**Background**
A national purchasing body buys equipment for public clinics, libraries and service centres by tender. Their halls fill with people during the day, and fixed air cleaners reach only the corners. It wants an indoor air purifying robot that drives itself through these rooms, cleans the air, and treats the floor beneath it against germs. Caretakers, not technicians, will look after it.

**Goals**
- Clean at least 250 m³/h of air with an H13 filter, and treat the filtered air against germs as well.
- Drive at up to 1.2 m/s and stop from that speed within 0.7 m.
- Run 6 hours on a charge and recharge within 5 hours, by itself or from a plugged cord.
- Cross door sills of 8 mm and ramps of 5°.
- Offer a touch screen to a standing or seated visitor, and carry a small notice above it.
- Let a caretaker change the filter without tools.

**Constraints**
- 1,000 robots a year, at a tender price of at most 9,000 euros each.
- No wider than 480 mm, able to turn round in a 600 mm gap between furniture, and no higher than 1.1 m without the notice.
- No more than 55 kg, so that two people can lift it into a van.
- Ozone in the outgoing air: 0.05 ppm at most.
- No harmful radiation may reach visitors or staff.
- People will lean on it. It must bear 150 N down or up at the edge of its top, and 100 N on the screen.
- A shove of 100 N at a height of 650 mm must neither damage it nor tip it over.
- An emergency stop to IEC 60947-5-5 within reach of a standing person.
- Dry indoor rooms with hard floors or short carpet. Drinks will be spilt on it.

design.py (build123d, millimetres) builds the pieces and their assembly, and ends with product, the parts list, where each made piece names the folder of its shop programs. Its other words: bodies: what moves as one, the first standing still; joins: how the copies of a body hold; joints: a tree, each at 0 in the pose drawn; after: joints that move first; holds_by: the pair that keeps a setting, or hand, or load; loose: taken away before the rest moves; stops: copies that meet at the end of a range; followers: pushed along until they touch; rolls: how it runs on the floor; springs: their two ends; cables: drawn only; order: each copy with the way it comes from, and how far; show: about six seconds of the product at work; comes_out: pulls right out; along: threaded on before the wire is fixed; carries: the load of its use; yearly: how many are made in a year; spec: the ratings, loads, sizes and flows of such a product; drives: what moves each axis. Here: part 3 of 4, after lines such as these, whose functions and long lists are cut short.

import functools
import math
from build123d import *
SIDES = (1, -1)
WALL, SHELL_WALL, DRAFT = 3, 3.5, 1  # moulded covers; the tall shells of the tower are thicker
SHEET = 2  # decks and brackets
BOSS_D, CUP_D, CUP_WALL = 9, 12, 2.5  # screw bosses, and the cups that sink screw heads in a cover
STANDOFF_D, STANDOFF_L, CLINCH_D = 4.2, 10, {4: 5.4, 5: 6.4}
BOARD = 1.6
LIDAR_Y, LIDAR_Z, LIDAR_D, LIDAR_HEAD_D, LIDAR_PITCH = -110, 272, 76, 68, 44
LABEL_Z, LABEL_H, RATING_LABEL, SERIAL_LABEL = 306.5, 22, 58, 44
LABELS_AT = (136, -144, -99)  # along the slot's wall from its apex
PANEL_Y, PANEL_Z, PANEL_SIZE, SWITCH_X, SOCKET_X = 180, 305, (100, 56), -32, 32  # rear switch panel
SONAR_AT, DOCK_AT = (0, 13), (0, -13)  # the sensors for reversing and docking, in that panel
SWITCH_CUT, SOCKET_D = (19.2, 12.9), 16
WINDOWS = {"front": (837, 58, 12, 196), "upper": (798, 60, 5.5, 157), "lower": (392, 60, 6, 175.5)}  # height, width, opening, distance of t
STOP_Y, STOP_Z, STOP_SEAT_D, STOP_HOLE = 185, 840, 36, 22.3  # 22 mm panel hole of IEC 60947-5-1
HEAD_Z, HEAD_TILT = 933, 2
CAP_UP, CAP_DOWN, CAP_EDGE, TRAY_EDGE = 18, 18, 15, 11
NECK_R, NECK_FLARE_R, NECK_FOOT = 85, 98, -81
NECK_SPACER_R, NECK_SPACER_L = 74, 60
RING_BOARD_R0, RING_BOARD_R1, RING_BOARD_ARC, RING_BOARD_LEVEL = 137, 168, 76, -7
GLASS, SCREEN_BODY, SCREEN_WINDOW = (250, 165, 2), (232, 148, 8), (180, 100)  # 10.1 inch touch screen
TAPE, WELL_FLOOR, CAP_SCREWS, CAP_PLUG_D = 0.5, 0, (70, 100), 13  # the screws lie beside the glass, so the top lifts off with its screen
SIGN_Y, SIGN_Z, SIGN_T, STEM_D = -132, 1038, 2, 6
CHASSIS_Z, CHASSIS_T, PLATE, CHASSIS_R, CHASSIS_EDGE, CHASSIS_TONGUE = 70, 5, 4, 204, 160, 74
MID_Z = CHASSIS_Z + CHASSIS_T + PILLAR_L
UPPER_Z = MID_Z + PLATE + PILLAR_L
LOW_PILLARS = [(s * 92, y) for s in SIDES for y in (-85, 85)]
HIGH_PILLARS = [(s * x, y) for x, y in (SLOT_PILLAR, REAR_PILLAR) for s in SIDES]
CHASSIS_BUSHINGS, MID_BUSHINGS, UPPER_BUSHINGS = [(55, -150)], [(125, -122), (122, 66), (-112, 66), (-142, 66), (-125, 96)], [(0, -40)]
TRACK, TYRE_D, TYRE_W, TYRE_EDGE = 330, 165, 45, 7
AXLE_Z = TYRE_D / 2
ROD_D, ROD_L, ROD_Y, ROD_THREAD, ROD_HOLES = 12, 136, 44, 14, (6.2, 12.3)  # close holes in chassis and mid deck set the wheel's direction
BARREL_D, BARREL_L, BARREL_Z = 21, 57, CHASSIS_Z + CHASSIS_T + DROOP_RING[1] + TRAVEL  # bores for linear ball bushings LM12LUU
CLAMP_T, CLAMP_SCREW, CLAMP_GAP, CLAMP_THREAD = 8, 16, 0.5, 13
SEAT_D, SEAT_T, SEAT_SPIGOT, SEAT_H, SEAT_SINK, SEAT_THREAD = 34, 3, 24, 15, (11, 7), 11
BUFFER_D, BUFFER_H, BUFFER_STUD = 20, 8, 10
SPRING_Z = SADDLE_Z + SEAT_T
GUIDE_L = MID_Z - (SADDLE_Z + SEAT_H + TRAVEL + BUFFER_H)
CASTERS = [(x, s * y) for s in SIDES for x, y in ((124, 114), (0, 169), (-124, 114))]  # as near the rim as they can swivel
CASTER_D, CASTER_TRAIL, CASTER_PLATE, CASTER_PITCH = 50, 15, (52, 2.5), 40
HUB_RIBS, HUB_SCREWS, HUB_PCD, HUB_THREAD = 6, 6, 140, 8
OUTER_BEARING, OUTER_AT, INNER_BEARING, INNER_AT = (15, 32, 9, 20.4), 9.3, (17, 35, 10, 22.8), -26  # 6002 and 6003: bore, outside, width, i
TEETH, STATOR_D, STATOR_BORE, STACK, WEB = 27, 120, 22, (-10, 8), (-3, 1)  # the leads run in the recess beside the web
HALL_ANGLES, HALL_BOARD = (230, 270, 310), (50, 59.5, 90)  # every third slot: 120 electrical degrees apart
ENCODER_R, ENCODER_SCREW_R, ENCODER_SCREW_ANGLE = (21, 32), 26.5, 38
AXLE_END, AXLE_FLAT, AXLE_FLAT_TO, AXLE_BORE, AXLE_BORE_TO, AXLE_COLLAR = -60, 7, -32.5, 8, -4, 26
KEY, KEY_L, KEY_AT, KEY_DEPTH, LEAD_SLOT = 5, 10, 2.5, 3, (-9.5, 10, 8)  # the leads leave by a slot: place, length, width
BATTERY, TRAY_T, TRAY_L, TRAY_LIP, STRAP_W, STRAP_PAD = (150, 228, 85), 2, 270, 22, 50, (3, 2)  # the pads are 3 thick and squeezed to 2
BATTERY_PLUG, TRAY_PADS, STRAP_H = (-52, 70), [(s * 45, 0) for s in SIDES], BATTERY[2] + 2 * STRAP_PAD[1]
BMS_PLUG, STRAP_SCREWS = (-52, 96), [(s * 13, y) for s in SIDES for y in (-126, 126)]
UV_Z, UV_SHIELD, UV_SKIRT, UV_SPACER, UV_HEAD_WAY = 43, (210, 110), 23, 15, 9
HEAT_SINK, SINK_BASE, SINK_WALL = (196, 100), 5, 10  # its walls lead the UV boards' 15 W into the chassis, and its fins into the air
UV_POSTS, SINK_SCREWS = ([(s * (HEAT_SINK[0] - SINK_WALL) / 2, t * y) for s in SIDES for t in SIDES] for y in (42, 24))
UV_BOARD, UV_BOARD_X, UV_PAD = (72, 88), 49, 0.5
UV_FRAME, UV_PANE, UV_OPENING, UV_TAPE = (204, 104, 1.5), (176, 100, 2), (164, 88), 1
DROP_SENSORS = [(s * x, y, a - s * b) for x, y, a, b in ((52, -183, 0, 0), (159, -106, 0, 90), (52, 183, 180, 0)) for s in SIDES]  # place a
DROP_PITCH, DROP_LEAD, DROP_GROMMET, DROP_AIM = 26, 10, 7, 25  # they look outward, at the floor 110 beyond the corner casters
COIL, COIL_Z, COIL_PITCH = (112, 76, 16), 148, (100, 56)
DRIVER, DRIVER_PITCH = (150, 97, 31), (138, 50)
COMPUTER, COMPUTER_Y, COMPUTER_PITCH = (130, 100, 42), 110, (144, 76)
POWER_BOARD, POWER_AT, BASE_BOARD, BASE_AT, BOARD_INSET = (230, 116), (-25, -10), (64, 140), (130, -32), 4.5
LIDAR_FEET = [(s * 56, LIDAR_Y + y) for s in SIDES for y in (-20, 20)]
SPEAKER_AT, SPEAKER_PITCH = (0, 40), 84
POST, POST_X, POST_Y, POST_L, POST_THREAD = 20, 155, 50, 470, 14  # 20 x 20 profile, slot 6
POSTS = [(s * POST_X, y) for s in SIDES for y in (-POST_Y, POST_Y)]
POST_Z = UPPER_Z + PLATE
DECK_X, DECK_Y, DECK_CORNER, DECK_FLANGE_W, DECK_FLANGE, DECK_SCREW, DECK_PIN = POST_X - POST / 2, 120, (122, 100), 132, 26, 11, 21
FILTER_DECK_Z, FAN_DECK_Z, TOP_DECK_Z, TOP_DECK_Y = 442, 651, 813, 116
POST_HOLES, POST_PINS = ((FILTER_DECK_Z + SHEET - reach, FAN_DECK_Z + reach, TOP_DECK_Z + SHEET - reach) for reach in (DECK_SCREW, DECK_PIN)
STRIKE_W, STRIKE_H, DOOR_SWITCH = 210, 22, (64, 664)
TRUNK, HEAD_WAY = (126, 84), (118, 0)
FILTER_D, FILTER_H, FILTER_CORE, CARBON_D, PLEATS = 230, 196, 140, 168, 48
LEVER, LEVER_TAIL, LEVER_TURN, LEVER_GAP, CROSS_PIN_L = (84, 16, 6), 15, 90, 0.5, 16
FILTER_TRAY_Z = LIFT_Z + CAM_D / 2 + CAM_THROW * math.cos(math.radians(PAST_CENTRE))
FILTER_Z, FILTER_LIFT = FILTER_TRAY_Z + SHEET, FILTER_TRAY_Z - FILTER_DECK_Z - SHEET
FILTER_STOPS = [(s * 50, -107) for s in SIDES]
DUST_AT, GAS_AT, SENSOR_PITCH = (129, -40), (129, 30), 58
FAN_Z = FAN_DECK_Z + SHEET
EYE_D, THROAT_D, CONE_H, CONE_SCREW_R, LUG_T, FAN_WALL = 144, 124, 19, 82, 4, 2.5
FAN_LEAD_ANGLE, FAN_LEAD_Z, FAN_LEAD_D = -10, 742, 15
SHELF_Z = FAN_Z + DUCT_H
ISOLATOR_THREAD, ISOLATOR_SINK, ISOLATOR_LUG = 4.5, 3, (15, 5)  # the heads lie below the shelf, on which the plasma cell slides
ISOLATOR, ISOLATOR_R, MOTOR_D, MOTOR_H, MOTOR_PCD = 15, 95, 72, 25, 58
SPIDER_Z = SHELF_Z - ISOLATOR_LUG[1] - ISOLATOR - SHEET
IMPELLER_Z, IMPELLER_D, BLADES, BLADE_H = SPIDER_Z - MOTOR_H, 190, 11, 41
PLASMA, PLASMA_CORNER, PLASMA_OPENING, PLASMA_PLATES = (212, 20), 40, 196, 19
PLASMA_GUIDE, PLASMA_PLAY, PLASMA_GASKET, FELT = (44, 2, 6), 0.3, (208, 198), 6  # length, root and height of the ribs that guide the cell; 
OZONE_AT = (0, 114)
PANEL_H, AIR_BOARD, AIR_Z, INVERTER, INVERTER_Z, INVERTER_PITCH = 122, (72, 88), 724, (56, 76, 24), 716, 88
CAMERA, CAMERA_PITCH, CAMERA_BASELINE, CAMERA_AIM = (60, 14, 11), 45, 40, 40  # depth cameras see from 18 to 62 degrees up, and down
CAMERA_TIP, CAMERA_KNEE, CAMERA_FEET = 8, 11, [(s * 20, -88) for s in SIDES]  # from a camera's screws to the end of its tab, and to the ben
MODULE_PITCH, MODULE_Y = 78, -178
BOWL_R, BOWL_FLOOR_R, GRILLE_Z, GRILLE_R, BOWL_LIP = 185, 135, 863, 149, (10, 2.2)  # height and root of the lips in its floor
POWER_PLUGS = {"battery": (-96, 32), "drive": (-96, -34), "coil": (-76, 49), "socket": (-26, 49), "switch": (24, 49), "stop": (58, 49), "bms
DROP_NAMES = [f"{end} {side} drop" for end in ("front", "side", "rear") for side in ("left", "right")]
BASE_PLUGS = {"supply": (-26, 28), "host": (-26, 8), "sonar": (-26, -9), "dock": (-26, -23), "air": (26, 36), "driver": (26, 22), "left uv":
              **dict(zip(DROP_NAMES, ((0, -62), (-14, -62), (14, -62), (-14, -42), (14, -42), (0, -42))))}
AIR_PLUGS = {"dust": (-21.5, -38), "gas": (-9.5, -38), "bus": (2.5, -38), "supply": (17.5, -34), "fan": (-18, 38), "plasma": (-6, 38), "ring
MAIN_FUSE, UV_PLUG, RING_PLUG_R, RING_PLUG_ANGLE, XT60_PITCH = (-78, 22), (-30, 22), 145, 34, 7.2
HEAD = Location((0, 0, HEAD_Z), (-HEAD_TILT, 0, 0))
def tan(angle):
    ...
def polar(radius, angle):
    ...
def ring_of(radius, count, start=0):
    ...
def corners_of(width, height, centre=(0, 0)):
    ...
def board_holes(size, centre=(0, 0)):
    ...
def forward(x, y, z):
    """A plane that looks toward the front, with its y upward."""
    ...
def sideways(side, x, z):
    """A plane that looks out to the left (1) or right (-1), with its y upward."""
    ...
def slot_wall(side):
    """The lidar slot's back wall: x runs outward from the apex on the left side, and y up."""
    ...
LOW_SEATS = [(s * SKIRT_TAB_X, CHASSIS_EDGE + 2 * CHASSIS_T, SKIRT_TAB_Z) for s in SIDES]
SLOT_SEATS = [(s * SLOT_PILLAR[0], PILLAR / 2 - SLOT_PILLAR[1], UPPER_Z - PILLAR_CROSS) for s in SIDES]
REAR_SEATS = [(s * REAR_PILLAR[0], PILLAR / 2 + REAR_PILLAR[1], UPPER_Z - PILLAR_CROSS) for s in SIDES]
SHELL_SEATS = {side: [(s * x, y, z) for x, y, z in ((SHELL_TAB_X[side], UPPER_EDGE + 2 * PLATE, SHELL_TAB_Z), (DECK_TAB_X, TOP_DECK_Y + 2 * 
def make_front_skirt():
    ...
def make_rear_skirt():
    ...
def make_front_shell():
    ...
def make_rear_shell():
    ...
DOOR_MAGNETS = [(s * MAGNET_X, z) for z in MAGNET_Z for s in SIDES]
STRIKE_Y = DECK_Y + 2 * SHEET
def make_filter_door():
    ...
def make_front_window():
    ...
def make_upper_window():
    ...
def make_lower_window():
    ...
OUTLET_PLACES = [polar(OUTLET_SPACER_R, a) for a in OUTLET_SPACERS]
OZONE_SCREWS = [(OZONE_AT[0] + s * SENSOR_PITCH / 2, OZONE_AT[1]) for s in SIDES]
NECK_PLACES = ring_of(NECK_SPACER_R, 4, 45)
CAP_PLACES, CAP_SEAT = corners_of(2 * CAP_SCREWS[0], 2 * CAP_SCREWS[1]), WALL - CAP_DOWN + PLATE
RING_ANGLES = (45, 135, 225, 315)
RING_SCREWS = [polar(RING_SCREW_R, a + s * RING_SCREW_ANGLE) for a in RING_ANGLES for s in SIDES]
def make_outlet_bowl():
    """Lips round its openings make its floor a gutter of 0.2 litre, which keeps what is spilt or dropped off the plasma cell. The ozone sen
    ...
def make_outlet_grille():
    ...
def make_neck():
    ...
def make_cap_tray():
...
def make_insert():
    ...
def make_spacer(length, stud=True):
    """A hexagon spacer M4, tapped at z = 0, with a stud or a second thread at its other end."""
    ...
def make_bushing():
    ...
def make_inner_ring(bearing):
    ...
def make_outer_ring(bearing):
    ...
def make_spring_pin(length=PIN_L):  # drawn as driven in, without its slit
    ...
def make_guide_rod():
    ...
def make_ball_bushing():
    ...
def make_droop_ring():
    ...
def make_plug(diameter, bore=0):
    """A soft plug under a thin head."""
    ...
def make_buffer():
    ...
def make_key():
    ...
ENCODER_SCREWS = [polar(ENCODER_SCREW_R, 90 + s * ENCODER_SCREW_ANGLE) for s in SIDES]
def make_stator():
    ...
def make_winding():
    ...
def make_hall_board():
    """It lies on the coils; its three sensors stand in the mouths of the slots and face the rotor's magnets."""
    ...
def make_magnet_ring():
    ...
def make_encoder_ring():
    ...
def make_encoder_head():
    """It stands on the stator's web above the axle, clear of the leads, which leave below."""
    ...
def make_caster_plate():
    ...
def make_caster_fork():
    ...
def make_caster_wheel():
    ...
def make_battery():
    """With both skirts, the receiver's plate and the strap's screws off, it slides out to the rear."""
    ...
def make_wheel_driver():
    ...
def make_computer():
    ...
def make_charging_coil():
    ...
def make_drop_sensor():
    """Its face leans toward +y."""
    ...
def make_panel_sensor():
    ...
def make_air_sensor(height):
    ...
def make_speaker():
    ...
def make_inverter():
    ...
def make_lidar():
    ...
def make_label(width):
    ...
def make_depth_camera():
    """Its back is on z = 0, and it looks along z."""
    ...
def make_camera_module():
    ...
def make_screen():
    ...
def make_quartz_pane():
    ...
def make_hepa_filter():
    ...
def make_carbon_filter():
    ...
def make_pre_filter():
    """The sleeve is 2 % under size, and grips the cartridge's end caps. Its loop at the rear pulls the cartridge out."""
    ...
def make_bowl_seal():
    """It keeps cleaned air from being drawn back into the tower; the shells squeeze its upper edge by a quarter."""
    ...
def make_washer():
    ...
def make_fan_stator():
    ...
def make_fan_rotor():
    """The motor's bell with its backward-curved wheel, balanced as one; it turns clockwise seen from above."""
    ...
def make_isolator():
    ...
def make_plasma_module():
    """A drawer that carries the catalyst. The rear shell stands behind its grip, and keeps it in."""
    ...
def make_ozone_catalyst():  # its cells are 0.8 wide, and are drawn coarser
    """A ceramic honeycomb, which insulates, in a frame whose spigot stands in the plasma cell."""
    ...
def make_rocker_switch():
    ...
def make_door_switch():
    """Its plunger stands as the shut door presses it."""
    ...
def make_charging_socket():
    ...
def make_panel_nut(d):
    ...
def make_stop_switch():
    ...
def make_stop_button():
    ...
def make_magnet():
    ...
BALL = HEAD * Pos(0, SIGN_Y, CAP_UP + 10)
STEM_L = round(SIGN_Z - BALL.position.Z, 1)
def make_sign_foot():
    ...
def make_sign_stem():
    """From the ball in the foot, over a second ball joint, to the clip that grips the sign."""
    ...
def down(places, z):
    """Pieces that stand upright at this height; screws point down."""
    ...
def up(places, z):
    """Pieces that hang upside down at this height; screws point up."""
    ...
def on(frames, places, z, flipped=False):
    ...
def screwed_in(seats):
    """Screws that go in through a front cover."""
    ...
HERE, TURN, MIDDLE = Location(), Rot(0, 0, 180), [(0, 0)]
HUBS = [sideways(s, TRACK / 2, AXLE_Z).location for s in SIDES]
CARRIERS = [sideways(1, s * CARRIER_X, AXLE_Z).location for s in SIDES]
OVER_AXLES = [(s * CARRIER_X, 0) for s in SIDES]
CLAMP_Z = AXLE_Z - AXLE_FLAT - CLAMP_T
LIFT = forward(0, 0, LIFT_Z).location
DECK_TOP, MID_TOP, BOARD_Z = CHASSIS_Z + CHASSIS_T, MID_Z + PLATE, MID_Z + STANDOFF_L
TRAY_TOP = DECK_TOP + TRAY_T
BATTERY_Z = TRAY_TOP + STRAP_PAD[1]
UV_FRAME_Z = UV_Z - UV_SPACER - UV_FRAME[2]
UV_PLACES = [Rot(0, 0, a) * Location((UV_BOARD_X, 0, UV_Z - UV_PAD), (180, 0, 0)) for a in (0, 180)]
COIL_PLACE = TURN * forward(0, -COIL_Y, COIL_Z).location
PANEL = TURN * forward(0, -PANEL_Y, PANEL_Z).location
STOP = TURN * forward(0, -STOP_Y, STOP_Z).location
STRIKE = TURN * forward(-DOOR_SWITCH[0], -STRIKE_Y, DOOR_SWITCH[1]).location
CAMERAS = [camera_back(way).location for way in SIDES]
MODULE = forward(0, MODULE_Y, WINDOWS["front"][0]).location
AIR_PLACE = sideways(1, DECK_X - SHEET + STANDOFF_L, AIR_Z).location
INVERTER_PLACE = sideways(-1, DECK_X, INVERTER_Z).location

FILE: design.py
POST_SCREWS = [Pos(0, y, 0) * sideways(s, POST_X + POST / 2, z).location for z in POST_HOLES for s in SIDES for y in (-POST_Y, POST_Y)]
DECK_PINS = [Pos(0, y, 0) * sideways(math.copysign(1, x), DECK_X - SHEET - 1, z).location for x, y in POSTS for z in POST_PINS]
CATALYST_Z = SHELF_Z + PLASMA[1]
BOWL_Z = TOP_DECK_Z + SHEET
OZONE_Z = BOWL_Z + WALL + BOWL_LIP[0]
RINGS = [HEAD * Rot(0, 0, a) for a in RING_ANGLES]
RING_PLACES = on(RINGS, MIDDLE, RING_BOARD_LEVEL + BOARD, True)
GLASS_LEVEL = CAP_UP - GLASS[2]
LABELS = [slot_wall(1 if at > 0 else -1).location * Pos(at, LABEL_Z) for at in LABELS_AT]

if __name__ == "__main__":
    m3x6, m3x10 = (make_screw("ISO7045", 3, length) for length in (6, 10))
    m4x6, m4x8, m4x12, m4x16, m4x30 = (make_screw("ISO7380", 4, length) for length in (6, 8, 12, 16, 30))
    m5x8, m5x10, m5x16, m5x30 = (make_screw("ISO7380", 5, length) for length in (8, 10, 16, 30))
    m6x16, m6x20 = (make_screw("ISO4762", 6, length) for length in (16, 20))
    small_tapping, tapping = make_screw("TAPPING", 2.9, 9.5), make_screw("TAPPING", 4.2, 13)

    def copies(places, piece):
        return [place * piece for place in places]

    assembly = Compound(children=[
        Pos(0, 0, CHASSIS_Z) * make_chassis_plate(),  # Chassis plate
        *copies(down(CASTERS, CHASSIS_Z), make_caster_plate()),  # Caster plate
        *copies(down(CASTERS, CHASSIS_Z), make_caster_fork()),  # Caster fork
        *copies([place * Location(CASTER_AXLE, (0, 90, 0)) for place in down(CASTERS, CHASSIS_Z)], make_caster_wheel()),  # Caster wheel
        *copies(up(CASTER_SCREWS, CHASSIS_Z - CASTER_PLATE[1]), m5x8),  # Thread-locked caster screw
        *copies([Location((x, y, CHASSIS_Z), (180, 0, a)) for x, y, a in DROP_SENSORS], make_drop_sensor()),  # Drop sensor
        *copies(up(DROP_SCREWS, CHASSIS_Z - LUG), m3x6),  # Drop sensor screw
        *copies(down([p[:2] for p in DROP_SENSORS], DECK_TOP), make_plug(DROP_LEAD + 0.2, DROP_GROMMET)),  # Drop lead grommet

        Pos(0, 0, UV_Z + SHEET) * make_uv_heat_sink(),  # UV heat sink
        *copies(up(SINK_SCREWS, UV_Z + SHEET), m4x30),  # Heat sink screw
        Pos(0, 0, UV_Z) * make_uv_shield(),  # UV shield
        *copies(UV_PLACES, make_uv_board()),  # UV board
        *copies(on(UV_PLACES, MIDDLE, -UV_PAD), make_thermal_pad()),  # Thermal pad
        *copies(up(UV_SCREWS, UV_Z - UV_PAD - BOARD), m3x10),  # UV board screw
        *copies(down(UV_POSTS, UV_Z - UV_SPACER), make_spacer(UV_SPACER)),  # UV spacer
        Pos(0, 0, UV_FRAME_Z) * make_uv_frame(),  # UV window frame
        Pos(0, 0, UV_Z - UV_SPACER) * make_uv_gasket(),  # UV gasket
        Pos(0, 0, UV_Z - UV_SPACER + UV_TAPE) * make_quartz_pane(),  # UV window
        *copies(up(UV_POSTS, UV_FRAME_Z), m4x8),  # UV frame screw
        *copies(HUBS, make_hub_shell()),  # Hub shell
        *copies(HUBS, make_tyre()),  # Tyre
        *copies(HUBS, make_magnet_ring()),  # Magnet ring
        *copies(HUBS, make_hub_cover()),  # Hub cover
        *copies(on(HUBS, HUB_PLACES, COVER_FACE, True), m3x10),  # Thread-locked hub screw
        *copies(HUBS, make_axle()),  # Axle
        *copies(HUBS, make_key()),  # Stator key
        *copies(HUBS, make_stator()),  # Stator
        *copies(HUBS, make_winding()),  # Stator winding
        *copies(HUBS, make_hall_board()),  # Hall board
        *copies(HUBS, make_encoder_head()),  # Encoder head
        *copies(on(HUBS, ENCODER_SCREWS, WEB[0] - LUG, True), m3x6),  # Thread-locked encoder screw
        *copies(HUBS, make_encoder_ring()),  # Encoder ring
        *copies(on(HUBS, MIDDLE, OUTER_AT), make_inner_ring(OUTER_BEARING)),  # Shell bearing inner
        *copies(on(HUBS, MIDDLE, OUTER_AT), make_outer_ring(OUTER_BEARING)),  # Shell bearing outer
        *copies(on(HUBS, MIDDLE, INNER_AT), make_inner_ring(INNER_BEARING)),  # Cover bearing inner
        *copies(on(HUBS, MIDDLE, INNER_AT), make_outer_ring(INNER_BEARING)),  # Cover bearing outer
        *copies(CARRIERS, make_wheel_carrier()),  # Wheel carrier
        *copies(down(RODS, BARREL_Z), make_ball_bushing()),  # Ball bushing
        *copies([place * Rot(0, 0, 90) for place in down(OVER_AXLES, CLAMP_Z)], make_axle_clamp()),  # Axle clamp
        *copies(up([(x, s * CLAMP_SCREW) for x, _ in OVER_AXLES for s in SIDES], CLAMP_Z), m6x20),  # Thread-locked clamp screw
        *copies(down(RODS, DECK_TOP), make_guide_rod()),  # Guide rod
        *copies(up(RODS, CHASSIS_Z), m6x16),  # Thread-locked rod screw
        *copies(down(RODS, DECK_TOP), make_droop_ring()),  # Droop ring
        *copies(down(OVER_AXLES, SPRING_Z - SEAT_T), make_spring_seat()),  # Spring seat
        *copies(down(OVER_AXLES, SPRING_Z - SEAT_T + SEAT_H - SEAT_SINK[1]), m5x16),  # Seat screw
        *copies(down(OVER_AXLES, SPRING_Z), make_spring()),  # Wheel spring
        *copies(up(OVER_AXLES, MID_Z), make_spring_guide()),  # Spring guide
        *copies(down(OVER_AXLES, MID_TOP), m5x16),  # Guide screw
        *copies(up(OVER_AXLES, MID_Z - GUIDE_L), make_buffer()),  # Buffer
        Pos(0, 0, DECK_TOP) * make_battery_tray(),  # Battery tray
        Pos(0, 0, BATTERY_Z) * make_battery(),  # Battery
        *copies(down(MIDDLE, BATTERY_Z + BATTERY[2] + STRAP_PAD[1] - STRAP_PAD[0]) + down(TRAY_PADS, TRAY_TOP), make_battery_pad()),  # Battery pad
        Location((0, 0, TRAY_TOP), (0, 0, 90)) * make_battery_strap(),  # Battery strap
        *copies(down(STRAP_SCREWS, TRAY_TOP + TRAY_T), m5x10),  # Strap screw
        *copies(down(LOW_PILLARS, DECK_TOP) + down(HIGH_PILLARS, MID_TOP), make_pillar()),  # Pillar
        *copies(down(LOW_PINS, DECK_TOP - PLATE) + down(HIGH_PINS, MID_Z), make_spring_pin()),  # Pillar pin
        *copies(up(LOW_PILLARS, CHASSIS_Z) + up(HIGH_PILLARS, MID_Z) + down(LOW_PILLARS, MID_TOP) + down(HIGH_PILLARS, POST_Z), m6x16),  # Pillar screw
        Pos(0, 0, MID_Z) * make_mid_deck(),  # Mid deck
        *copies(down(MID_STANDOFFS, MID_Z) + on([AIR_PLACE], board_holes(AIR_BOARD), -STANDOFF_L) + down(FILTER_STOPS, FILTER_DECK_Z), make_standoff()),  # Standoff
        *copies(up(MIDDLE, MID_Z), make_wheel_driver()),  # Wheel driver
        *copies(up(corners_of(*DRIVER_PITCH), MID_Z - LUG), m4x6),  # Thread-locked driver screw
        Pos(*POWER_AT, BOARD_Z) * make_power_board(),  # Power board
        Pos(*BASE_AT, BOARD_Z) * make_base_controller(),  # Base controller
        *copies(down(MID_STANDOFFS, BOARD_Z + BOARD) + on([AIR_PLACE], board_holes(AIR_BOARD), BOARD), m3x6),  # Board screw
        Pos(0, COMPUTER_Y, MID_TOP) * make_computer(),  # Computer
        *copies(down(corners_of(*COMPUTER_PITCH, (0, COMPUTER_Y)), MID_TOP + LUG), m4x6),  # Computer screw
        COIL_PLACE * Pos(0, 0, -PLATE) * make_receiver_plate(),  # Receiver plate
        *copies(on([COIL_PLACE], COIL_HANGERS, 0), m4x8),  # Receiver plate screw
        COIL_PLACE * make_charging_coil(),  # Charging receiver
        *copies(on([COIL_PLACE], corners_of(*COIL_PITCH), LUG), m4x6),  # Receiver screw
        Pos(0, LIDAR_Y, MID_TOP) * make_lidar_stand(),  # Lidar stand
        *copies(down(LIDAR_FEET, MID_TOP + SHEET), m4x6),  # Stand screw
        Pos(0, LIDAR_Y, LIDAR_Z) * make_lidar(),  # Lidar
        *copies(up(corners_of(LIDAR_PITCH, LIDAR_PITCH, (0, LIDAR_Y)), LIDAR_Z - SHEET), m3x6),  # Lidar screw
        Pos(0, 0, UPPER_Z) * make_upper_plate(),  # Upper plate
        Pos(0, 0, POST_Z) * make_bulkhead(),  # Bulkhead
        *copies(down(CHASSIS_BUSHINGS, DECK_TOP) + down(MIDDLE, UV_Z + SHEET + SINK_BASE) + down(MID_BUSHINGS, MID_TOP) + down([TRUNK, *UPPER_BUSHINGS], POST_Z) + down([TRUNK], FILTER_DECK_Z + SHEET)
                + down([TRUNK], FAN_Z) + down([TRUNK], BOWL_Z) + up([HEAD_WAY], TOP_DECK_Z), make_bushing()),  # Cable bushing
        Pos(*SPEAKER_AT, POST_Z) * make_speaker(),  # Speaker
        *copies(down(SPEAKER_SCREWS, POST_Z + LUG), m3x6),  # Speaker screw
        Pos(0, 0, POST_Z) * make_camera_bracket(),  # Camera bracket
        *copies(down(CAMERA_FEET, POST_Z + SHEET), m4x6),  # Bracket screw
        *copies(CAMERAS, make_depth_camera()),  # Depth camera
        *copies(on(CAMERAS, CAMERA_HOLES, -SHEET, True), m3x6),  # Camera screw
        *copies(down(POSTS, POST_Z), make_post()),  # Post
        *copies(DECK_PINS, make_spring_pin()),  # Deck pin
        *copies(up(POSTS, UPPER_Z), m5x16),  # Post screw
        Pos(0, 0, FILTER_DECK_Z) * make_filter_deck(),  # Filter deck
        Pos(0, 0, FAN_DECK_Z) * make_fan_deck(),  # Fan deck
        Pos(0, 0, TOP_DECK_Z) * make_top_deck(),  # Top deck
        *copies(POST_SCREWS, make_washer()),  # Deck washer
        *copies(on(POST_SCREWS, MIDDLE, WASHER_T), m5x30),  # Deck screw
        *copies(on(POST_SCREWS, MIDDLE, -POST - SHEET, True), make_clinch_nut(5)),  # Deck nut
        *copies(up(OUTLET_PLACES, TOP_DECK_Z) + [forward(x, y - SHEET, z).location for x, y, z in SHELL_SEATS["rear"][2:]], make_clinch_nut(4)),  # Top deck nut
        Pos(*DUST_AT, FILTER_DECK_Z + SHEET) * make_air_sensor(38),  # Dust sensor
        Pos(*GAS_AT, FILTER_DECK_Z + SHEET) * make_air_sensor(16),  # Gas sensor
        *copies(down(SENSOR_SCREWS, FILTER_DECK_Z + SHEET + LUG), m3x6),  # Sensor screw
        LIFT * make_lift_shaft(),  # Lift shaft
        LIFT * Pos(0, 0, LIFT_SHAFT_ENDS[0]) * make_filter_lever(),  # Filter lever
        *copies([LIFT * Location((0, 0, z), (0, 0, angle)) for z, angle in LIFT_PINS[1:]], make_filter_cam()),  # Filter cam
        *copies([LIFT * Location((0, 0, z), (0, 0, angle)) * sideways(1, -CROSS_PIN_L / 2, 0).location for z, angle in LIFT_PINS], make_spring_pin(CROSS_PIN_L)),  # Lift pin
        LIFT * Location((LEVER_STOP, -LEVER_STOP, -STRIKE_Y), (180, 0, 0)) * make_screw("ISO4762", 4, 6),  # Thread-locked stop screw
        Pos(0, 0, FILTER_TRAY_Z) * make_filter_tray(),  # Filter tray
        *copies(down(FILTER_STOPS, FILTER_DECK_Z + STANDOFF_L), m3x6),  # Tray screw
        Pos(0, 0, FILTER_Z) * make_hepa_filter(),  # HEPA filter
        Pos(0, 0, FILTER_Z) * make_carbon_filter(),  # Carbon filter
        Pos(0, 0, FILTER_Z) * make_pre_filter(),  # Pre-filter
        Pos(0, 0, FILTER_Z + FILTER_H) * make_filter_gasket(),  # Filter gasket
        Pos(0, 0, FAN_Z) * make_inlet_cone(),  # Inlet cone
        Pos(0, 0, FAN_Z) * make_fan_duct(),  # Fan duct
        *copies(down(CONE_SCREWS, FAN_Z + LUG_T), m3x6),  # Cone screw
        *copies(up(DUCT_SCREWS, FAN_Z), make_insert()),  # Duct insert
        *copies(up(DUCT_SCREWS, FAN_DECK_Z), m4x8),  # Duct screw
        *copies(down(ISOLATORS, SPIDER_Z + SHEET), make_isolator()),  # Fan isolator
        *copies(up(ISOLATORS, SPIDER_Z) + down(ISOLATORS, SHELF_Z - ISOLATOR_SINK), m4x6),  # Nylon-patch isolator screw
        Pos(0, 0, SPIDER_Z) * make_motor_spider(),  # Motor spider
        Pos(0, 0, SPIDER_Z) * make_fan_stator(),  # Fan motor
        *copies(down(ring_of(MOTOR_PCD / 2, 4), SPIDER_Z + SHEET), m4x8),  # Thread-locked fan motor screw
        Pos(0, 0, IMPELLER_Z) * make_fan_rotor(),  # Fan rotor
        Pos(0, 0, FAN_Z) * FAN_LEAD_WAY.location * make_plug(FAN_LEAD_D + 0.2, 4),  # Fan lead grommet
        Pos(0, 0, SHELF_Z) * make_plasma_module(),  # Plasma module
        Pos(0, 0, CATALYST_Z) * make_ozone_catalyst(),  # Ozone catalyst
        Pos(0, 0, TOP_DECK_Z - FELT) * make_plasma_gasket(),  # Plasma gasket
        INVERTER_PLACE * make_inverter(),  # Plasma inverter
        *copies(on([INVERTER_PLACE], [(0, s * INVERTER_PITCH / 2) for s in SIDES], LUG), m3x6),  # Inverter screw
        AIR_PLACE * make_air_controller(),  # Air controller
        STRIKE * make_door_switch(),  # Door switch
        STRIKE * make_panel_nut(7),  # Door switch nut
        Pos(0, 0, BOWL_Z) * make_outlet_bowl(),  # Outlet bowl
        Location((*OZONE_AT, OZONE_Z), (0, 0, 90)) * make_air_sensor(16),  # Ozone sensor
        *copies(down(OZONE_SCREWS, OZONE_Z + LUG), small_tapping),  # Ozone sensor screw
        Pos(0, 0, GRILLE_Z) * make_bowl_seal(),  # Bowl seal
        *copies(up(OUTLET_PLACES, GRILLE_Z), make_spacer(GRILLE_Z - BOWL_Z - WALL)),  # Outlet spacer
        Pos(0, 0, GRILLE_Z) * make_outlet_grille(),  # Outlet grille
        *copies(down(OUTLET_PLACES, GRILLE_Z + WALL), m4x8),  # Grille screw
        HEAD * make_neck(),  # Neck
        *copies(on([HEAD], NECK_PLACES, NECK_FOOT + WALL), make_spacer(NECK_SPACER_L, False)),  # Neck spacer
        *copies(on([HEAD], NECK_PLACES, NECK_FOOT - WALL, True), m4x12),  # Neck screw
        HEAD * make_cap_tray(),  # Cap tray
        HEAD * Pos(0, 0, CAP_SEAT - PLATE) * make_cap_plate(),  # Cap plate
        *copies(on([HEAD], NECK_PLACES, CAP_SEAT), m4x16),  # Cap plate screw
        *copies(on(RINGS, MIDDLE, WALL - CAP_DOWN), make_light_guide()),  # Light guide
        *copies(RING_PLACES, make_ring_board()),  # Light ring board
        *copies(on([HEAD], RING_SCREWS, RING_BOARD_LEVEL + BOARD), small_tapping),  # Ring board screw
        HEAD * make_cap_top(),  # Cap top
        *copies(on([HEAD], CAP_PLACES, CAP_SEAT + WALL), m4x8),  # Cap screw
        *copies(on([HEAD], CAP_PLACES, CAP_UP), make_plug(CAP_PLUG_D)),  # Cap plug
        HEAD * Pos(0, 0, GLASS_LEVEL - TAPE) * make_screen_gasket(),  # Screen gasket
        HEAD * Pos(0, 0, GLASS_LEVEL) * make_screen(),  # Screen
        HERE * make_front_skirt(),  # Front skirt
        TURN * make_rear_skirt(),  # Rear skirt
        *copies(screwed_in(SLOT_SEATS) + [TURN * place for place in screwed_in(REAR_SEATS)], m4x12),  # Upper skirt screw
        *copies([side * place for side in (HERE, TURN) for place in screwed_in(LOW_SEATS)], m4x8),  # Lower skirt screw
        LABELS[0] * make_label(RATING_LABEL),  # Rating label
        *copies(LABELS[1:], make_label(SERIAL_LABEL)),  # Serial label
        PANEL * Pos(SWITCH_X, 0) * make_rocker_switch(),  # Main switch
        PANEL * Pos(SOCKET_X, 0) * make_charging_socket(),  # Charging socket
        PANEL * Location((SOCKET_X, 0, -CUP_WALL), (180, 0, 0)) * make_panel_nut(SOCKET_D),  # Socket nut
        PANEL * Pos(*SONAR_AT) * make_panel_sensor(),  # Rear sonar
        PANEL * Pos(*DOCK_AT) * make_panel_sensor(),  # Dock sensor
        *copies(on([PANEL], [SONAR_AT, DOCK_AT], -CUP_WALL, True), make_panel_nut(SOCKET_D)),  # Sensor nut
        HERE * make_front_shell(),  # Front shell
        *copies([TURN * forward(-x, y - t, z).location for (x, y, z), t in zip(SHELL_SEATS["front"], (PLATE, PLATE, SHEET, SHEET))], tapping),  # Front shell screw
        HERE * make_front_window(),  # Front window
        HERE * make_upper_window(),  # Upper camera window
        HERE * make_lower_window(),  # Lower camera window
        MODULE * make_camera_module(),  # Front camera
        *copies(on([MODULE], [(s * MODULE_PITCH / 2, 0) for s in SIDES], -BOARD, True), small_tapping),  # Front camera screw
        TURN * make_rear_shell(),  # Rear shell
        *copies([TURN * place for place in screwed_in(SHELL_SEATS["rear"])], m4x8),  # Rear shell screw
        STOP * make_stop_switch(),  # Stop switch
        STOP * make_stop_button(),  # Stop button
        STOP * Location((0, 0, -WALL), (180, 0, 0)) * make_panel_nut(22),  # Stop nut
        TURN * make_filter_door(),  # Filter door
        *copies([TURN * forward(x, -STRIKE_Y, z).location for x, z in DOOR_MAGNETS], make_magnet()),  # Door magnet
        HEAD * Pos(0, SIGN_Y, CAP_UP) * make_sign_foot(),  # Sign foot
        Pos(BALL.position) * make_sign_stem(),  # Sign stem
        forward(0, BALL.position.Y + SIGN_T / 2, BALL.position.Z + STEM_L).location * make_sign(),  # Sign
    ])


# ---------------------------------------------------------------- product

UP, DOWN, FRONT, REAR, LEFT, RIGHT = [0, 0, 1], [0, 0, -1], [0, -1, 0], [0, 1, 0], [1, 0, 0], [-1, 0, 0]
HEAD_UP, HEAD_DOWN = ([0, s * polar(1, HEAD_TILT)[1], s * polar(1, HEAD_TILT)[0]] for s in SIDES)
CASTER_COPIES = range(1, len(CASTERS) + 1)
WHEELS = (("left", 1, LEFT, RIGHT), ("right", 2, RIGHT, LEFT))  # name, copy, outward, inward
STATOR = "frameless outer-rotor brushless motor 120 x 18, 24 V 150 W, wound stator with three Hall sensors"
FAN = "backward-curved centrifugal fan 190 mm, balanced to G6.3, brushless motor 18-32 V 45 W 2600 rpm with driver, Hall sensors and ball bearings"
WHITE, GREY, NAVY, BLACK = "#f1f1f4 plastic", "#3d4046 plastic", "#262c40 plastic", "#18181a plastic"


def named(piece, last=1, first=1):
    return [f"{piece}-{k}" for k in range(first, last + 1)]


def share(piece, count, k):
    """The k-th set of so many copies."""
    return named(piece, count * k, count * (k - 1) + 1)


def made(name, material, finish, **more):
    return {name: {"folder": name.lower().replace(" ", "_").replace("-", "_"), "material": material, "finish": finish, **more}}


def bought(names, what, finish=None, grams=None, **more):
    return {name: {"bought": what, **({"finish": finish} if finish else {}), **({"grams": grams} if grams else {}), **more} for name in names.split(", ")}


def thread(d, start, end, male=False, pitch=None):
    return {"male": male, "d": d, "pitch": pitch or {3: 0.5, 4: 0.7, 5: 0.8, 6: 1}[d], "from": list(start), "to": list(end)}


def tapped(d, places, z0, z1):
    return [thread(d, (*p, z0), (*p, z1)) for p in places]


def spacer(name, length):
    threads = [*tapped(4, MIDDLE, 0, SPACER_THREAD), thread(4, (0, 0, length), (0, 0, length + SPACER_STUD), True)]
    return bought(name, f"hexagon spacer M4 x {length}, male-female", "zinc steel", round(0.3 * length), material="steel", threads=threads)


def put(names, way=None, travel=40):
    return {"put": names.split(", ") if isinstance(names, str) else names, **({"from": list(way), "travel": travel} if way else {})}


def group(name, *steps):
    return {"group": name, "steps": list(steps)}


def wheel_steps(side, k, out, inward):
    """The bearings are pressed into shell and cover, and slide onto the axle. The rods go in with the carrier and are screwed fast last, so that its bushings set their spacing."""
    return [group(f"{side} rotor", put(f"Hub shell-{k}"), put(f"Tyre-{k}", out, 50), put(f"Shell bearing inner-{k}, Shell bearing outer-{k}", inward), put(f"Magnet ring-{k}", inward)),
            group(f"{side} wound stator", put(f"Stator-{k}, Stator winding-{k}, Hall board-{k}"), put(f"Encoder head-{k}", inward), put(share("Thread-locked encoder screw", 2, k), inward)),
            group(f"{side} stator", put(f"Axle-{k}"), put(f"Stator key-{k}", DOWN, 10), put(f"@{side} wound stator", out)),
            group(f"{side} cover", put(f"Hub cover-{k}"), put(f"Cover bearing inner-{k}, Cover bearing outer-{k}", out, 15), put(f"Encoder ring-{k}", out, 10)),
            group(f"{side} hub motor", put(f"@{side} rotor"), put(f"@{side} stator", inward, 50), put(f"@{side} cover", inward, 50), put(share("Thread-locked hub screw", HUB_SCREWS, k), inward, 15)),
            group(f"{side} suspension", put(f"Wheel carrier-{k}"), put(share("Ball bushing", 2, k), UP, 60), put(f"Spring seat-{k}", UP), put(f"Seat screw-{k}", UP),
                  put(f"@{side} hub motor", out, 40), put(f"Axle clamp-{k}", DOWN), put(share("Thread-locked clamp screw", 2, k), DOWN),
                  put(share("Guide rod", 2, k), DOWN, 150), put(share("Droop ring", 2, k), DOWN)),
            put(f"@{side} suspension", UP, 160), put(share("Thread-locked rod screw", 2, k), DOWN, 80)]


def pillar_steps(*copies):
    return [step for k in copies for step in (group(f"pillar {k}", put(f"Pillar-{k}"), put(f"Pillar pin-{k}", DOWN)), put(f"@pillar {k}", UP, 110))]


def post_steps(way, *copies):
    """Posts are laid onto the decks from the side, where their pins enter the flanges."""
    return [step for k in copies for step in (group(f"post {k}", put(f"Post-{k}"), put(share("Deck pin", 3, k), -Vector(way), 25)), put(f"@post {k}", way))]


def deck_nuts(k):
    return [put(share("Deck nut", 2, 2 * k - 1), RIGHT, 10), put(share("Deck nut", 2, 2 * k), LEFT, 10)]


def deck_screws(k, way):
    return [put(share(piece, 2, 2 * k - (way == LEFT)), way) for piece in ("Deck washer", "Deck screw")]


def lead(d, *path, finish="black rubber", first=(), body="frame"):
    """A cable along a path of straight runs, with bends of three diameters' radius or more. first: points before the path, on another body."""
    points, through = [Vector(p) for p in path], list(first)
    ways = [(b - a).normalized() for a, b in zip(points, points[1:])]
    marks = [(points[0], ways[0])]
    for p, a, b in zip(points[1:], ways, ways[1:]):
        reach = 3.2 * d * tan(a.get_angle(b) / 2)
        marks += [(p - a * reach, a), (p + b * reach, b)]
    for p, way in [*marks, (points[-1], ways[-1])]:
        if not through or (p - Vector(through[-1][1])).length > 1:
            through.append([body, [round(v, 1) for v in p], [round(v, 3) for v in way]])
    return {"d": d, "finish": finish, "through": through}


def rise(place, z):
    """From a socket on a board of the mid deck straight up to this height."""
    return [(*place, BOARD_Z + BOARD), (*place, z)]


def power(plug, z):
    return rise([a + b for a, b in zip(POWER_AT, POWER_PLUGS[plug])], z)


def base(plug, z):
    return rise([a + b for a, b in zip(BASE_AT, BASE_PLUGS[plug])], z)


def air(plug, z):
    """From a socket at the air controller's upper or lower edge to this height."""
    start = (AIR_PLACE * Pos(*AIR_PLUGS[plug], BOARD + 2.5)).position
    return [tuple(start), (start.X, start.Y, z)]


def bore(place, slot, z0, z1):
    """Through a bushing, in one of six places round its bore."""
    x, y = (a + b for a, b in zip(place, polar(5.5, 60 * slot)))
    return [(x, y, z0), (x, y, z1)]


def port(side, y, z):
    """Into a socket at an end of the computer."""
    return [(side * (COMPUTER[0] / 2 + 18), COMPUTER_Y + y, z), (side * COMPUTER[0] / 2, COMPUTER_Y + y, z)]

def heavy_cores(side):
    """The red (1) or black (-1) core of 6 mm2 from the battery to the power board, and the one from there to the wheel driver."""
    pin, finish = side * XT60_PITCH / 2, "red rubber" if side > 0 else "black rubber"
    battery, driver = ((x + pin, y) for x, y, _ in (power(plug, 0)[0] for plug in ("battery", "drive")))
    rising, falling = ((x + pin, y - pin) for x, y in (BATTERY_WAY, DRIVE_WAY))
    socket, level = (BATTERY_PLUG[0], BATTERY_PLUG[1] - pin), DRIVER_LEVEL - 1.5 + pin
    return [lead(5.5, (*socket, BATTERY_Z + BATTERY[2] + 3), (*socket, DRIVER_LEVEL), (*rising, DRIVER_LEVEL), (*rising, 258), *rise(battery, 258)[::-1], finish=finish),
            lead(5.5, *rise(driver, 268), (*falling, 268), (*falling, level), (-DRIVER_END, 36, level), finish=finish)]


def hub_cores(side, hub):
    """The cores of a wheel's cable, from the axle's bore through its slot and along the stator's recess: three phases, the Hall sensors and the encoder."""
    slot, coils, halls = LEAD_SLOT[0], STACK[0] - 2, STACK[0] - 5.2
    phases = [(2.2, [(x, -0.8, COVER_FACE), (x, -0.8, slot), (x, -18, slot), (x, -30, coils), (x, -39, coils)]) for x in (-2.3, 0, 2.3)]
    ends = ([(13, -23, slot + 1), (15, -33, halls), (16, -HALL_BOARD[0] + 2.5, halls)], [(-16, -19, slot + 3), (-27, 2, slot + 3), (*polar(ENCODER_SCREW_R, 100 + ENCODER_SCREW_ANGLE), WEB[0] - 1.3)])
    signals = [(2, [(s * 1.1, 1.6, COVER_FACE), (s * 1.1, 1.6, slot + 3), (s * 1.1, -17, slot + 3), *end]) for s, end in zip(SIDES, ends)]
    return [lead(d, *[(hub * Pos(p)).position for p in path], body=f"{side} carrier") for d, path in phases + signals]


def drop_lead(k, way, slot, z, over, *flat):
    """From a drop sensor up to this height, and through a bushing of the mid deck. flat: its way along the chassis, under the battery's path."""
    x, y, _ = DROP_SENSORS[k]
    low = [(x, y + 2, CHASSIS_Z), *[(*p, DECK_TOP + 2.2) for p in ((x, y + 2), *flat)]] if flat else [(x, y, CHASSIS_Z)]
    return lead(2, *low, (*low[-1][:2], z), *bore(way, slot, z, over), *base(DROP_NAMES[k], over)[::-1], finish="grey rubber")


def in_head(x, y, level):
    return tuple((HEAD * Pos(x, y, level)).position)


def ring_plug(angle, radius=RING_PLUG_R):
    return in_head(*polar(radius, angle), RING_BOARD_LEVEL - 2.5)


FRONT_WAY, LEFT_WAY, BATTERY_WAY, DRIVE_WAY, COIL_WAY = MID_BUSHINGS
DRIVER_END, DRIVER_LEVEL, OVER_PANEL = DRIVER[0] / 2 - 13, MID_Z - 20, FAN_DECK_Z + PANEL_H + 8
LOW_CAMERA_END, HIGH_CAMERA_END = (tuple((place * Pos(CAMERA[0] / 2, 0, CAMERA[2] / 2)).position) for place in CAMERAS)

# Supply rails, at the pack's 21 to 29.4 V unless a converter is named
#   battery, 25.2 V 48 Ah; its BMS reads the thermistors, can cut the charge, and reports over CAN. Receiver or socket charge it at 10 A in 4.4 h, each through 2 x 1.5 mm2, a 15 A fuse and diodes
#   drive, 34 A peak: 35 A fuse, then the 40 A relays K1 and K2 in series; K2 closes once a 22 ohm resistor has charged the driver's capacitors
#     battery and driver each have two single cores of 6 mm2, 105 C, which warm by 21 K at the 47 A that open the fuse
#   air (5 A fuse) and UV (2 A fuse, then a converter for 20 V 0.8 A): taken from the drive rail behind both relays
#   logic, 5 A fuse and the main switch: computer, air controller, stop loop (1 A fuse) and the converter for 5 V 1 A
# Loads and inputs
#   hub motors (15 A peak each), Hall sensors and encoders: wheel driver, one cable through each axle; it shorts the phases to brake, also when its supply is cut
#   stop button: one contact in the coil of each relay, through the trunk; it cuts wheels, fan, plasma and UV, and clears a latch that only "resume" on the screen sets again
#   pack, both sides of K2, both stop contacts and both charging inlets: power board, which finds a welded relay, the dock and a plugged cord
#   drop sensors, rear sonar, dock sensor, UV boards (0.4 A and a thermistor each), CAN bus: base controller, which also holds the inertial sensor; the UV is dark unless a drop sensor sees the floor, and over 60 C
#   fan (2.2 A, 3 A fuse), plasma inverter (1 A, 1.5 A fuse; off while the door is, the fan stands or the outlet has 0.05 ppm of ozone), dust, gas and ozone sensors, light ring: air controller, fed through the trunk
#   lidar, three cameras, screen, speaker: computer, one cable each
# At work it takes 101 W to clean, 32 W for computer and sensors, 7 W for boards and light and 15 W to drive: 155 W, or 7.2 h from 92 % of the pack
# It stops from 1.2 m/s in 0.57 m, at 1.5 m/s2, and the upper camera sees the floor from 0.4 to 2.4 m ahead; where that camera can't see, as in reversing, it goes 0.3 m/s and stops in 55 mm
# Each other cable is one sheath round all of its cores, and its plugs are left off
CABLES = [
    *heavy_cores(1), *heavy_cores(-1),
    lead(3, (*BMS_PLUG, BATTERY_Z + BATTERY[2] + 3), (*BMS_PLUG, 180), *bore(COIL_WAY, 1, 180, 262), *power("bms", 262)[::-1], finish="grey rubber"),
    lead(6, (6 - COIL_PITCH[0] / 2, COIL_Y + 8, COIL_Z), (-76, COIL_Y + 8, COIL_Z), *bore(COIL_WAY, 4, COIL_Z, 274), *power("coil", 274)[::-1]),
    lead(6, (-SOCKET_X, PANEL_Y - 14, PANEL_Z), *power("socket", PANEL_Z)[::-1]),
    lead(4, (-SWITCH_X, PANEL_Y - 17, PANEL_Z), *power("switch", PANEL_Z)[::-1]),
    *[lead(3, (0, PANEL_Y - 16, PANEL_Z + rung), (0, 140, PANEL_Z + rung), (x, 10, PANEL_Z + rung), *base(plug, z)[::-1], finish="grey rubber") for (_, rung), x, plug, z in ((SONAR_AT, 70, "sonar", 272), (DOCK_AT, 52, "dock", 262))],
    *[lead(6, (s * 84, -6, 106), (s * 87, -28, 150), (s * 87, -25, DRIVER_LEVEL), (s * DRIVER_END, -25, DRIVER_LEVEL),
           first=[[f"{side} carrier", [s * (TRACK / 2 + z), 0, AXLE_Z], [-s, 0, 0]] for z in (COVER_FACE, AXLE_END)]) for s, side in zip(SIDES, ("left", "right"))],
    *[core for side, hub in zip(("left", "right"), HUBS) for core in hub_cores(side, hub)],
    lead(4, *power("computer", 260), (100, 60, 260), (100, COMPUTER_Y - 28, 222), port(1, -28, 222)[1]),
    lead(4, *power("base", 242), *base("supply", 242)[::-1]),
    lead(3, *base("driver", 238), *bore(LEFT_WAY, 0, 238, DRIVER_LEVEL), (DRIVER_END, 30, DRIVER_LEVEL)),
    lead(3, *base("host", 252), (92, 10, 250), (88, COMPUTER_Y - 28, 238), port(1, -28, 238)[1]),
    drop_lead(0, FRONT_WAY, 1, 150, 238), drop_lead(1, FRONT_WAY, 3, 170, 234), drop_lead(2, FRONT_WAY, 0, 140, 232), drop_lead(3, FRONT_WAY, 2, 185, 244),
    drop_lead(4, LEFT_WAY, 1, 170, 244, (66, 154), (102, 142)), drop_lead(5, LEFT_WAY, 2, 178, 232, (-40, 141), (76, 141), (92, 126)),
    *[lead(3, *base(plug, z), *bore(FRONT_WAY, 5 - k, z, 120 + 8 * k), *bore(CHASSIS_BUSHINGS[0], 3 * k, 120 + 8 * k, 57), (3 * s, -70, 62), (3 * s, 0, 62), (3 * s, 0, 33),
           (3 * s, -s * UV_PLUG[1], 36), tuple((place * Pos(*UV_PLUG, BOARD + 2.5)).position), finish="grey rubber") for s, place, plug, k, z in zip(SIDES, UV_PLACES, ("left uv", "right uv"), (0, 1), (258, 252))],
    lead(4, (0, LIDAR_Y, LIDAR_Z), (0, LIDAR_Y, 254), (0, -50, 254), (-88, 0, 284), (-88, COMPUTER_Y - 30, 284), (-88, COMPUTER_Y - 30, 235), port(-1, -30, 235)[1]),
    lead(4, LOW_CAMERA_END, (46, *LOW_CAMERA_END[1:]), (46, -64, 382), *bore(UPPER_BUSHINGS[0], 0, 382, 296), (-76, 20, 296), (-100, COMPUTER_Y - 5, 292), (-100, COMPUTER_Y - 5, 235), port(-1, -5, 235)[1]),
    lead(3, (-3, SPEAKER_AT[1] - 25, POST_Z + 14), *bore(UPPER_BUSHINGS[0], 2, POST_Z + 14, 320), (-84, COMPUTER_Y + 12, 314), (-84, COMPUTER_Y + 12, 235), port(-1, 12, 235)[1]),
    lead(5, *power("air", 268), *bore(TRUNK, 4, 268, 540), (128, AIR_PLUGS["supply"][0], 600), *air("supply", 650)[::-1]),
    lead(3, *base("air", 258), *bore(TRUNK, 5, 258, 520), (134, AIR_PLUGS["bus"][0], 590), *air("bus", 640)[::-1]),
    lead(4, HIGH_CAMERA_END, (48, *HIGH_CAMERA_END[1:]), (58, -114, 792), (100, -107, 792), (131, -80, 792), *bore(TRUNK, 0, 792, 226), *port(1, -10, 226)),
    lead(3.5, (28, MODULE_Y + BOARD, WINDOWS["front"][0]), (28, -160, WINDOWS["front"][0] + 2), (76, -152, WINDOWS["front"][0]), (78, -114, 804), (104, -102, 799), (129, -80, 799), *bore(TRUNK, 1, 799, 236), *port(1, 8, 236)),
    lead(4.5, in_head(-4, 0, GLASS_LEVEL - SCREEN_BODY[2] - 7), (-4, -2, 837), *bore(HEAD_WAY, 3, 837, 790), *bore(TRUNK, 3, 790, 244), (100, COMPUTER_Y - 6, 240), port(1, -6, 240)[1]),
    lead(3.5, (10.5, STOP_Y - 22, STOP_Z), (60, 158, STOP_Z + 6), (112, 124, STOP_Z + 6), *bore(TRUNK, 2, STOP_Z + 6, 284), (96, 92, 284), *power("stop", 284)[::-1]),
    lead(4, *air("fan", OVER_PANEL), *[(*polar(r, FAN_LEAD_ANGLE), z) for r, z in ((133, OVER_PANEL), (133, FAN_LEAD_Z), (MOTOR_D / 2, FAN_LEAD_Z))]),
    lead(3, *air("plasma", OVER_PANEL), *[(*p, OVER_PANEL) for p in ((124, -12), (122, -88), (90, -121), (-90, -121), (-122, -88), (-124, -18), (-158, -18))], (-158, -18, INVERTER_Z + INVERTER[1] / 2)),
    *[lead(3, (-158, y, INVERTER_Z + INVERTER[1] / 2), (-158, y, OVER_PANEL), (-PLASMA[0] / 2, y, OVER_PANEL), finish="red rubber") for y in (8, 22)],
    lead(2.5, *air("door", OVER_PANEL), (130, 26, OVER_PANEL), (128, 44, 670), (92, 102, DOOR_SWITCH[1] + 4), (DOOR_SWITCH[0] + 3, STRIKE_Y - 17, DOOR_SWITCH[1]), finish="grey rubber"),
    lead(2.5, *air("ozone", OVER_PANEL), *bore(HEAD_WAY, 1, OVER_PANEL, 838), (108, 66, 838), (66, 108, 838), (24, OZONE_AT[1], 838), finish="grey rubber"),
    *[lead(2.5, *air(plug, 620), (x, y - 10, 560), (x, y - 10, FILTER_DECK_Z + SHEET + high), finish="grey rubber") for plug, (x, y), high in (("dust", DUST_AT, 38), ("gas", GAS_AT, 16))],
    lead(3, *air("ring", OVER_PANEL), *bore(HEAD_WAY, 5, OVER_PANEL, 843), (4, -1, 843), in_head(4, 2, -5), in_head(*polar(110, 135 - RING_PLUG_ANGLE - 5), -5),
         ring_plug(135 - RING_PLUG_ANGLE - 7, RING_PLUG_R + 2), ring_plug(135 - RING_PLUG_ANGLE)),
    *[lead(3, ring_plug(a + 45 - RING_PLUG_ANGLE), ring_plug(a + 5.5), *[in_head(*polar(RING_PLUG_R, a + s * 1.6), -0.6) for s in SIDES], ring_plug(a - 5.5), ring_plug(a - 45 + RING_PLUG_ANGLE))
      for a in (0, 270, 180)],  # the last board's outlet stays free
]

product = {
    "name": "Air purifying service robot",
    "yearly": 1000,
    "pieces": {
        **made("Front skirt", "ABS V0", GREY), **made("Rear skirt", "ABS V0", GREY),
        **made("Front shell", "PC-ABS", WHITE), **made("Rear shell", "PC-ABS", WHITE), **made("Filter door", "PC-ABS", WHITE),
        **made("Front window", "PC", BLACK), **made("Upper camera window", "PC", BLACK), **made("Lower camera window", "PC", BLACK),
        **made("Outlet bowl", "ABS V0", NAVY), **made("Outlet grille", "ABS V0", NAVY), **made("Neck", "ABS", NAVY),
        **made("Cap tray", "ABS", WHITE), **made("Cap top", "ABS", WHITE), **made("Cap plate", "aluminium 5052-H32", "aluminium"), **made("Sign", "ABS", WHITE),
        **made("Light guide", "PC", "#3848ff plastic"),
        **made("Chassis plate", "mild steel S235", "zinc steel"), **made("Mid deck", "mild steel S235", "zinc steel"), **made("Upper plate", "mild steel S235", "blackened steel"),
        **made("Pillar", "aluminium 6061-T6", "aluminium"), **made("Post", "aluminium 6063-T6", "aluminium"),
        **made("Receiver plate", "aluminium 5052-H32", "aluminium"), **made("Lidar stand", "steel DC01", "zinc steel"), **made("Camera bracket", "steel DC01", "zinc steel"),
        **made("Battery tray", "steel DC01", "zinc steel"), **made("Battery strap", "steel DC01", "zinc steel"), **made("Battery pad", "foam", "black foam"),
        **made("UV shield", "aluminium 5052-H32", "aluminium"), **made("UV window frame", "aluminium 5052-H32", "aluminium"), **made("UV heat sink", "aluminium 6063-T6", "aluminium"),
        **made("UV gasket", "silicone", "white rubber"), **made("Thermal pad", "silicone", "grey rubber"),
        **made("Wheel carrier", "aluminium 6061-T6", "aluminium"), **made("Axle clamp", "mild steel S235", "zinc steel"),
        **made("Spring seat", "acetal (POM)", BLACK), **made("Spring guide", "acetal (POM)", BLACK), **made("Wheel spring", "spring steel", "blackened steel"),
        **made("Hub shell", "aluminium A380", "aluminium"), **made("Hub cover", "aluminium A380", "aluminium"), **made("Tyre", "rubber NR", "black rubber"), **made("Axle", "steel C45", "blackened steel"),
        **made("Filter deck", "steel DC01", "zinc steel"), **made("Fan deck", "steel DC01", "zinc steel"), **made("Top deck", "steel DC01", "zinc steel"), **made("Motor spider", "steel DC01", "zinc steel"),
        **made("Filter tray", "aluminium 5052-H32", "aluminium"), **made("Filter lever", "aluminium 5052-H32", "aluminium"), **made("Lift shaft", "steel C45", "zinc steel"), **made("Filter cam", "acetal (POM)", BLACK),
        **made("Inlet cone", "ABS V0", BLACK), **made("Fan duct", "ABS V0", BLACK),
        **made("Filter gasket", "foam", "black foam"), **made("Plasma gasket", "felt", "grey fabric"), **made("Screen gasket", "foam", "black foam"), **made("Bulkhead", "foam", "black foam"),
        **made("Power board", "FR4", "green"), **made("Base controller", "FR4", "green"), **made("Air controller", "FR4", "green"), **made("UV board", "FR4", "white"), **made("Light ring board", "FR4", "white"),
        **bought("Stator", STATOR, "steel", 770, material="steel", threads=tapped(3, ENCODER_SCREWS, *WEB)),
        **bought("Stator winding", STATOR, "copper", 330, material="copper"), **bought("Hall board", STATOR, "green plastic", 4),
        **bought("Magnet ring", "frameless outer-rotor brushless motor 120 x 18, 24 V 150 W, rotor with 30 magnets", "nickel", 355, material="steel"),
        **bought("Encoder head", "magnetic encoder head 1024 lines, 5 V", "green plastic", 6),
        **bought("Encoder ring", "magnetic encoder ring 60 x 47 x 4", "dark grey plastic", 15),
        **bought("Shell bearing inner, Shell bearing outer", "BEARING 6002"), **bought("Cover bearing inner, Cover bearing outer", "BEARING 6003"),
        **bought("Stator key", "parallel key DIN 6885 A 5 x 5 x 10", "steel", 2, material="steel"),
        **bought("Ball bushing", "linear ball bushing LM12LUU 12 x 21 x 57", "steel", 80, material="steel"), **bought("Droop ring", "rubber washer 12 x 24 x 3", "black rubber", 1, material="rubber"),
        **bought("Guide rod", f"hardened and ground linear shaft 12 x {ROD_L}, M6 in one end", "steel", 118, material="steel", threads=tapped(6, MIDDLE, 0, ROD_THREAD)),
        **bought("Pillar pin, Deck pin", "spring pin ISO 8752 3 x 20", "blackened steel", 0.7, material="steel"),
        **bought("Lift pin", "spring pin ISO 8752 3 x 16", "blackened steel", 0.6, material="steel"),
        **bought("Buffer", "rubber buffer 20 x 8 with stud M5 x 10", "black rubber", 7, material="rubber", threads=[thread(5, (0, 0, 0), (0, 0, -BUFFER_STUD), True)]),
        **bought("Caster plate", "swivel caster 50 mm, 40 kg", "zinc steel", 80, material="steel"), **bought("Caster fork", "swivel caster 50 mm, 40 kg", "zinc steel", 85, material="steel"),
        **bought("Caster wheel", "swivel caster 50 mm, 40 kg", "grey rubber", 45, material="PA6"),
        **bought("Battery", "lithium-ion battery pack 25.2 V 48 Ah with protection board (BMS, CAN) and thermistor", "#2456a6 plastic", 7300),
        **bought("Wheel driver", "dual hub servo motor driver 24 V 2 x 15 A, CAN, with dynamic brake", "black aluminium", 430, material="aluminium"),
        **bought("Computer", "fanless navigation computer 9-36 V 20 W with radio", "black aluminium", 750, material="aluminium"),
        **bought("Charging receiver", "wireless charging receiver 29.4 V 10 A", "copper", 380),
        **bought("Charging socket", "charging socket 16 mm, 2 sunk female contacts, 15 A", "nickel", 14, threads=[thread(SOCKET_D, (0, 0, 0), (0, 0, -14), True, 1)]),
        **bought("Rear sonar", "ultrasonic range sensor M16, 5 V", BLACK, 12, threads=[thread(SOCKET_D, (0, 0, 0), (0, 0, -16), True, 1)]),
        **bought("Dock sensor", "infrared docking beacon receiver M16, 5 V", BLACK, 8, threads=[thread(SOCKET_D, (0, 0, 0), (0, 0, -16), True, 1)]),
        **bought("Socket nut, Sensor nut", "panel nut M16 x 1", "nickel", 3, threads=[thread(SOCKET_D, (0, 0, 0), (0, 0, 3), False, 1)]),
        **bought("Main switch", "SWITCH rocker", BLACK),
        **bought("Door switch", "push button switch 7 mm, normally open, 24 V 1 A", BLACK, 3, threads=[thread(7, (0, 0, 4), (0, 0, -SHEET), True, 0.75)]),
        **bought("Door switch nut", "panel nut M7 x 0.75", "nickel", 1, threads=[thread(7, (0, 0, 0), (0, 0, 3), False, 0.75)]),
        **bought("Stop switch", "emergency stop button 22 mm to IEC 60947-5-5, latching, 2 NC", "yellow plastic", 25, threads=[thread(22, (0, 0, 0), (0, 0, -12), True, 1)]),
        **bought("Stop button", "emergency stop button 22 mm to IEC 60947-5-5, latching, 2 NC", "red plastic", 8),
        **bought("Stop nut", "panel nut M22 x 1", BLACK, 2, threads=[thread(22, (0, 0, 0), (0, 0, 3), False, 1)]),
        **bought("Lidar", "2D lidar scanner 5 V 2 W", "#08080a plastic", 190, threads=tapped(3, corners_of(LIDAR_PITCH, LIDAR_PITCH), 0, 6)),
        **bought("Depth camera", "stereo depth camera module 60 x 14 x 11, USB 5 V 2 W", BLACK, 20, threads=tapped(3, CAMERA_HOLES, 0, 5)),
        **bought("Front camera", "colour and infrared camera module, USB 5 V 1 W", BLACK, 12),
        **bought("Drop sensor", "infrared drop sensor 5 V", BLACK, 6), **bought("Dust sensor", "laser dust sensor 5 V", "#2f6fb5 plastic", 42), **bought("Gas sensor", "gas sensor module 5 V", BLACK, 12),
        **bought("Ozone sensor", "electrochemical ozone sensor module 5 V, I2C, 0.01 to 2 ppm", BLACK, 14),
        **bought("Speaker", "boxed speaker 8 ohm 3 W", BLACK, 90), **bought("Screen", "10.1 inch TFT touch screen, USB-C 5 W", "#0c0c10 plastic", 420, material="glass"),
        **bought("UV window", "quartz pane 176 x 100 x 2", "clear", 78, material="glass"),
        **bought("HEPA filter", "HEPA H13 filter cartridge 226 x 196", "white paper", 740), **bought("Carbon filter", "activated carbon filter sleeve 168 x 190", "#202020 plastic", 880),
        **bought("Pre-filter", "polyester mesh pre-filter sleeve 230 x 196 with pull loop", "#33384a fabric", 90),
        **bought("Fan motor", FAN, "aluminium", 380, threads=tapped(4, ring_of(MOTOR_PCD / 2, 4), 0, -8)), **bought("Fan rotor", FAN, BLACK, 440),
        **bought("Fan lead grommet", "slit rubber grommet 15 x 4", "black rubber", 1, material="rubber"), **bought("Drop lead grommet", "slit rubber grommet 10 x 7", "black rubber", 0.3, material="rubber"),
        **bought("Cap plug", "silicone hole plug 13 mm", "white rubber", 1, material="silicone"),
        **bought("Fan isolator", "rubber isolator 15 x 15, M4 both ends", "black rubber", 7, material="rubber", threads=[*tapped(4, MIDDLE, 0, ISOLATOR_THREAD), *tapped(4, MIDDLE, ISOLATOR, ISOLATOR - ISOLATOR_THREAD)]),
        **bought("Plasma module", "glow-discharge plasma cell 212 x 212, plug-in", "#c9c6bd plastic", 950), **bought("Plasma inverter", "plasma inverter 18-32 V 20 W, potted", BLACK, 260),
        **bought("Ozone catalyst", "manganese oxide ozone catalyst on ceramic honeycomb 900 cpsi 192 x 22, framed", "#2a2724 plastic", 440),
        **bought("Rating label", "self-adhesive film label 58 x 22", WHITE, 0.3), **bought("Serial label", "self-adhesive film label 44 x 22", WHITE, 0.2),
        **bought("Sign foot", "stick-on sign holder with ball joints and clip", "clear", 4, material="PC"), **bought("Sign stem", "stick-on sign holder with ball joints and clip", "clear", 6, material="PC"),
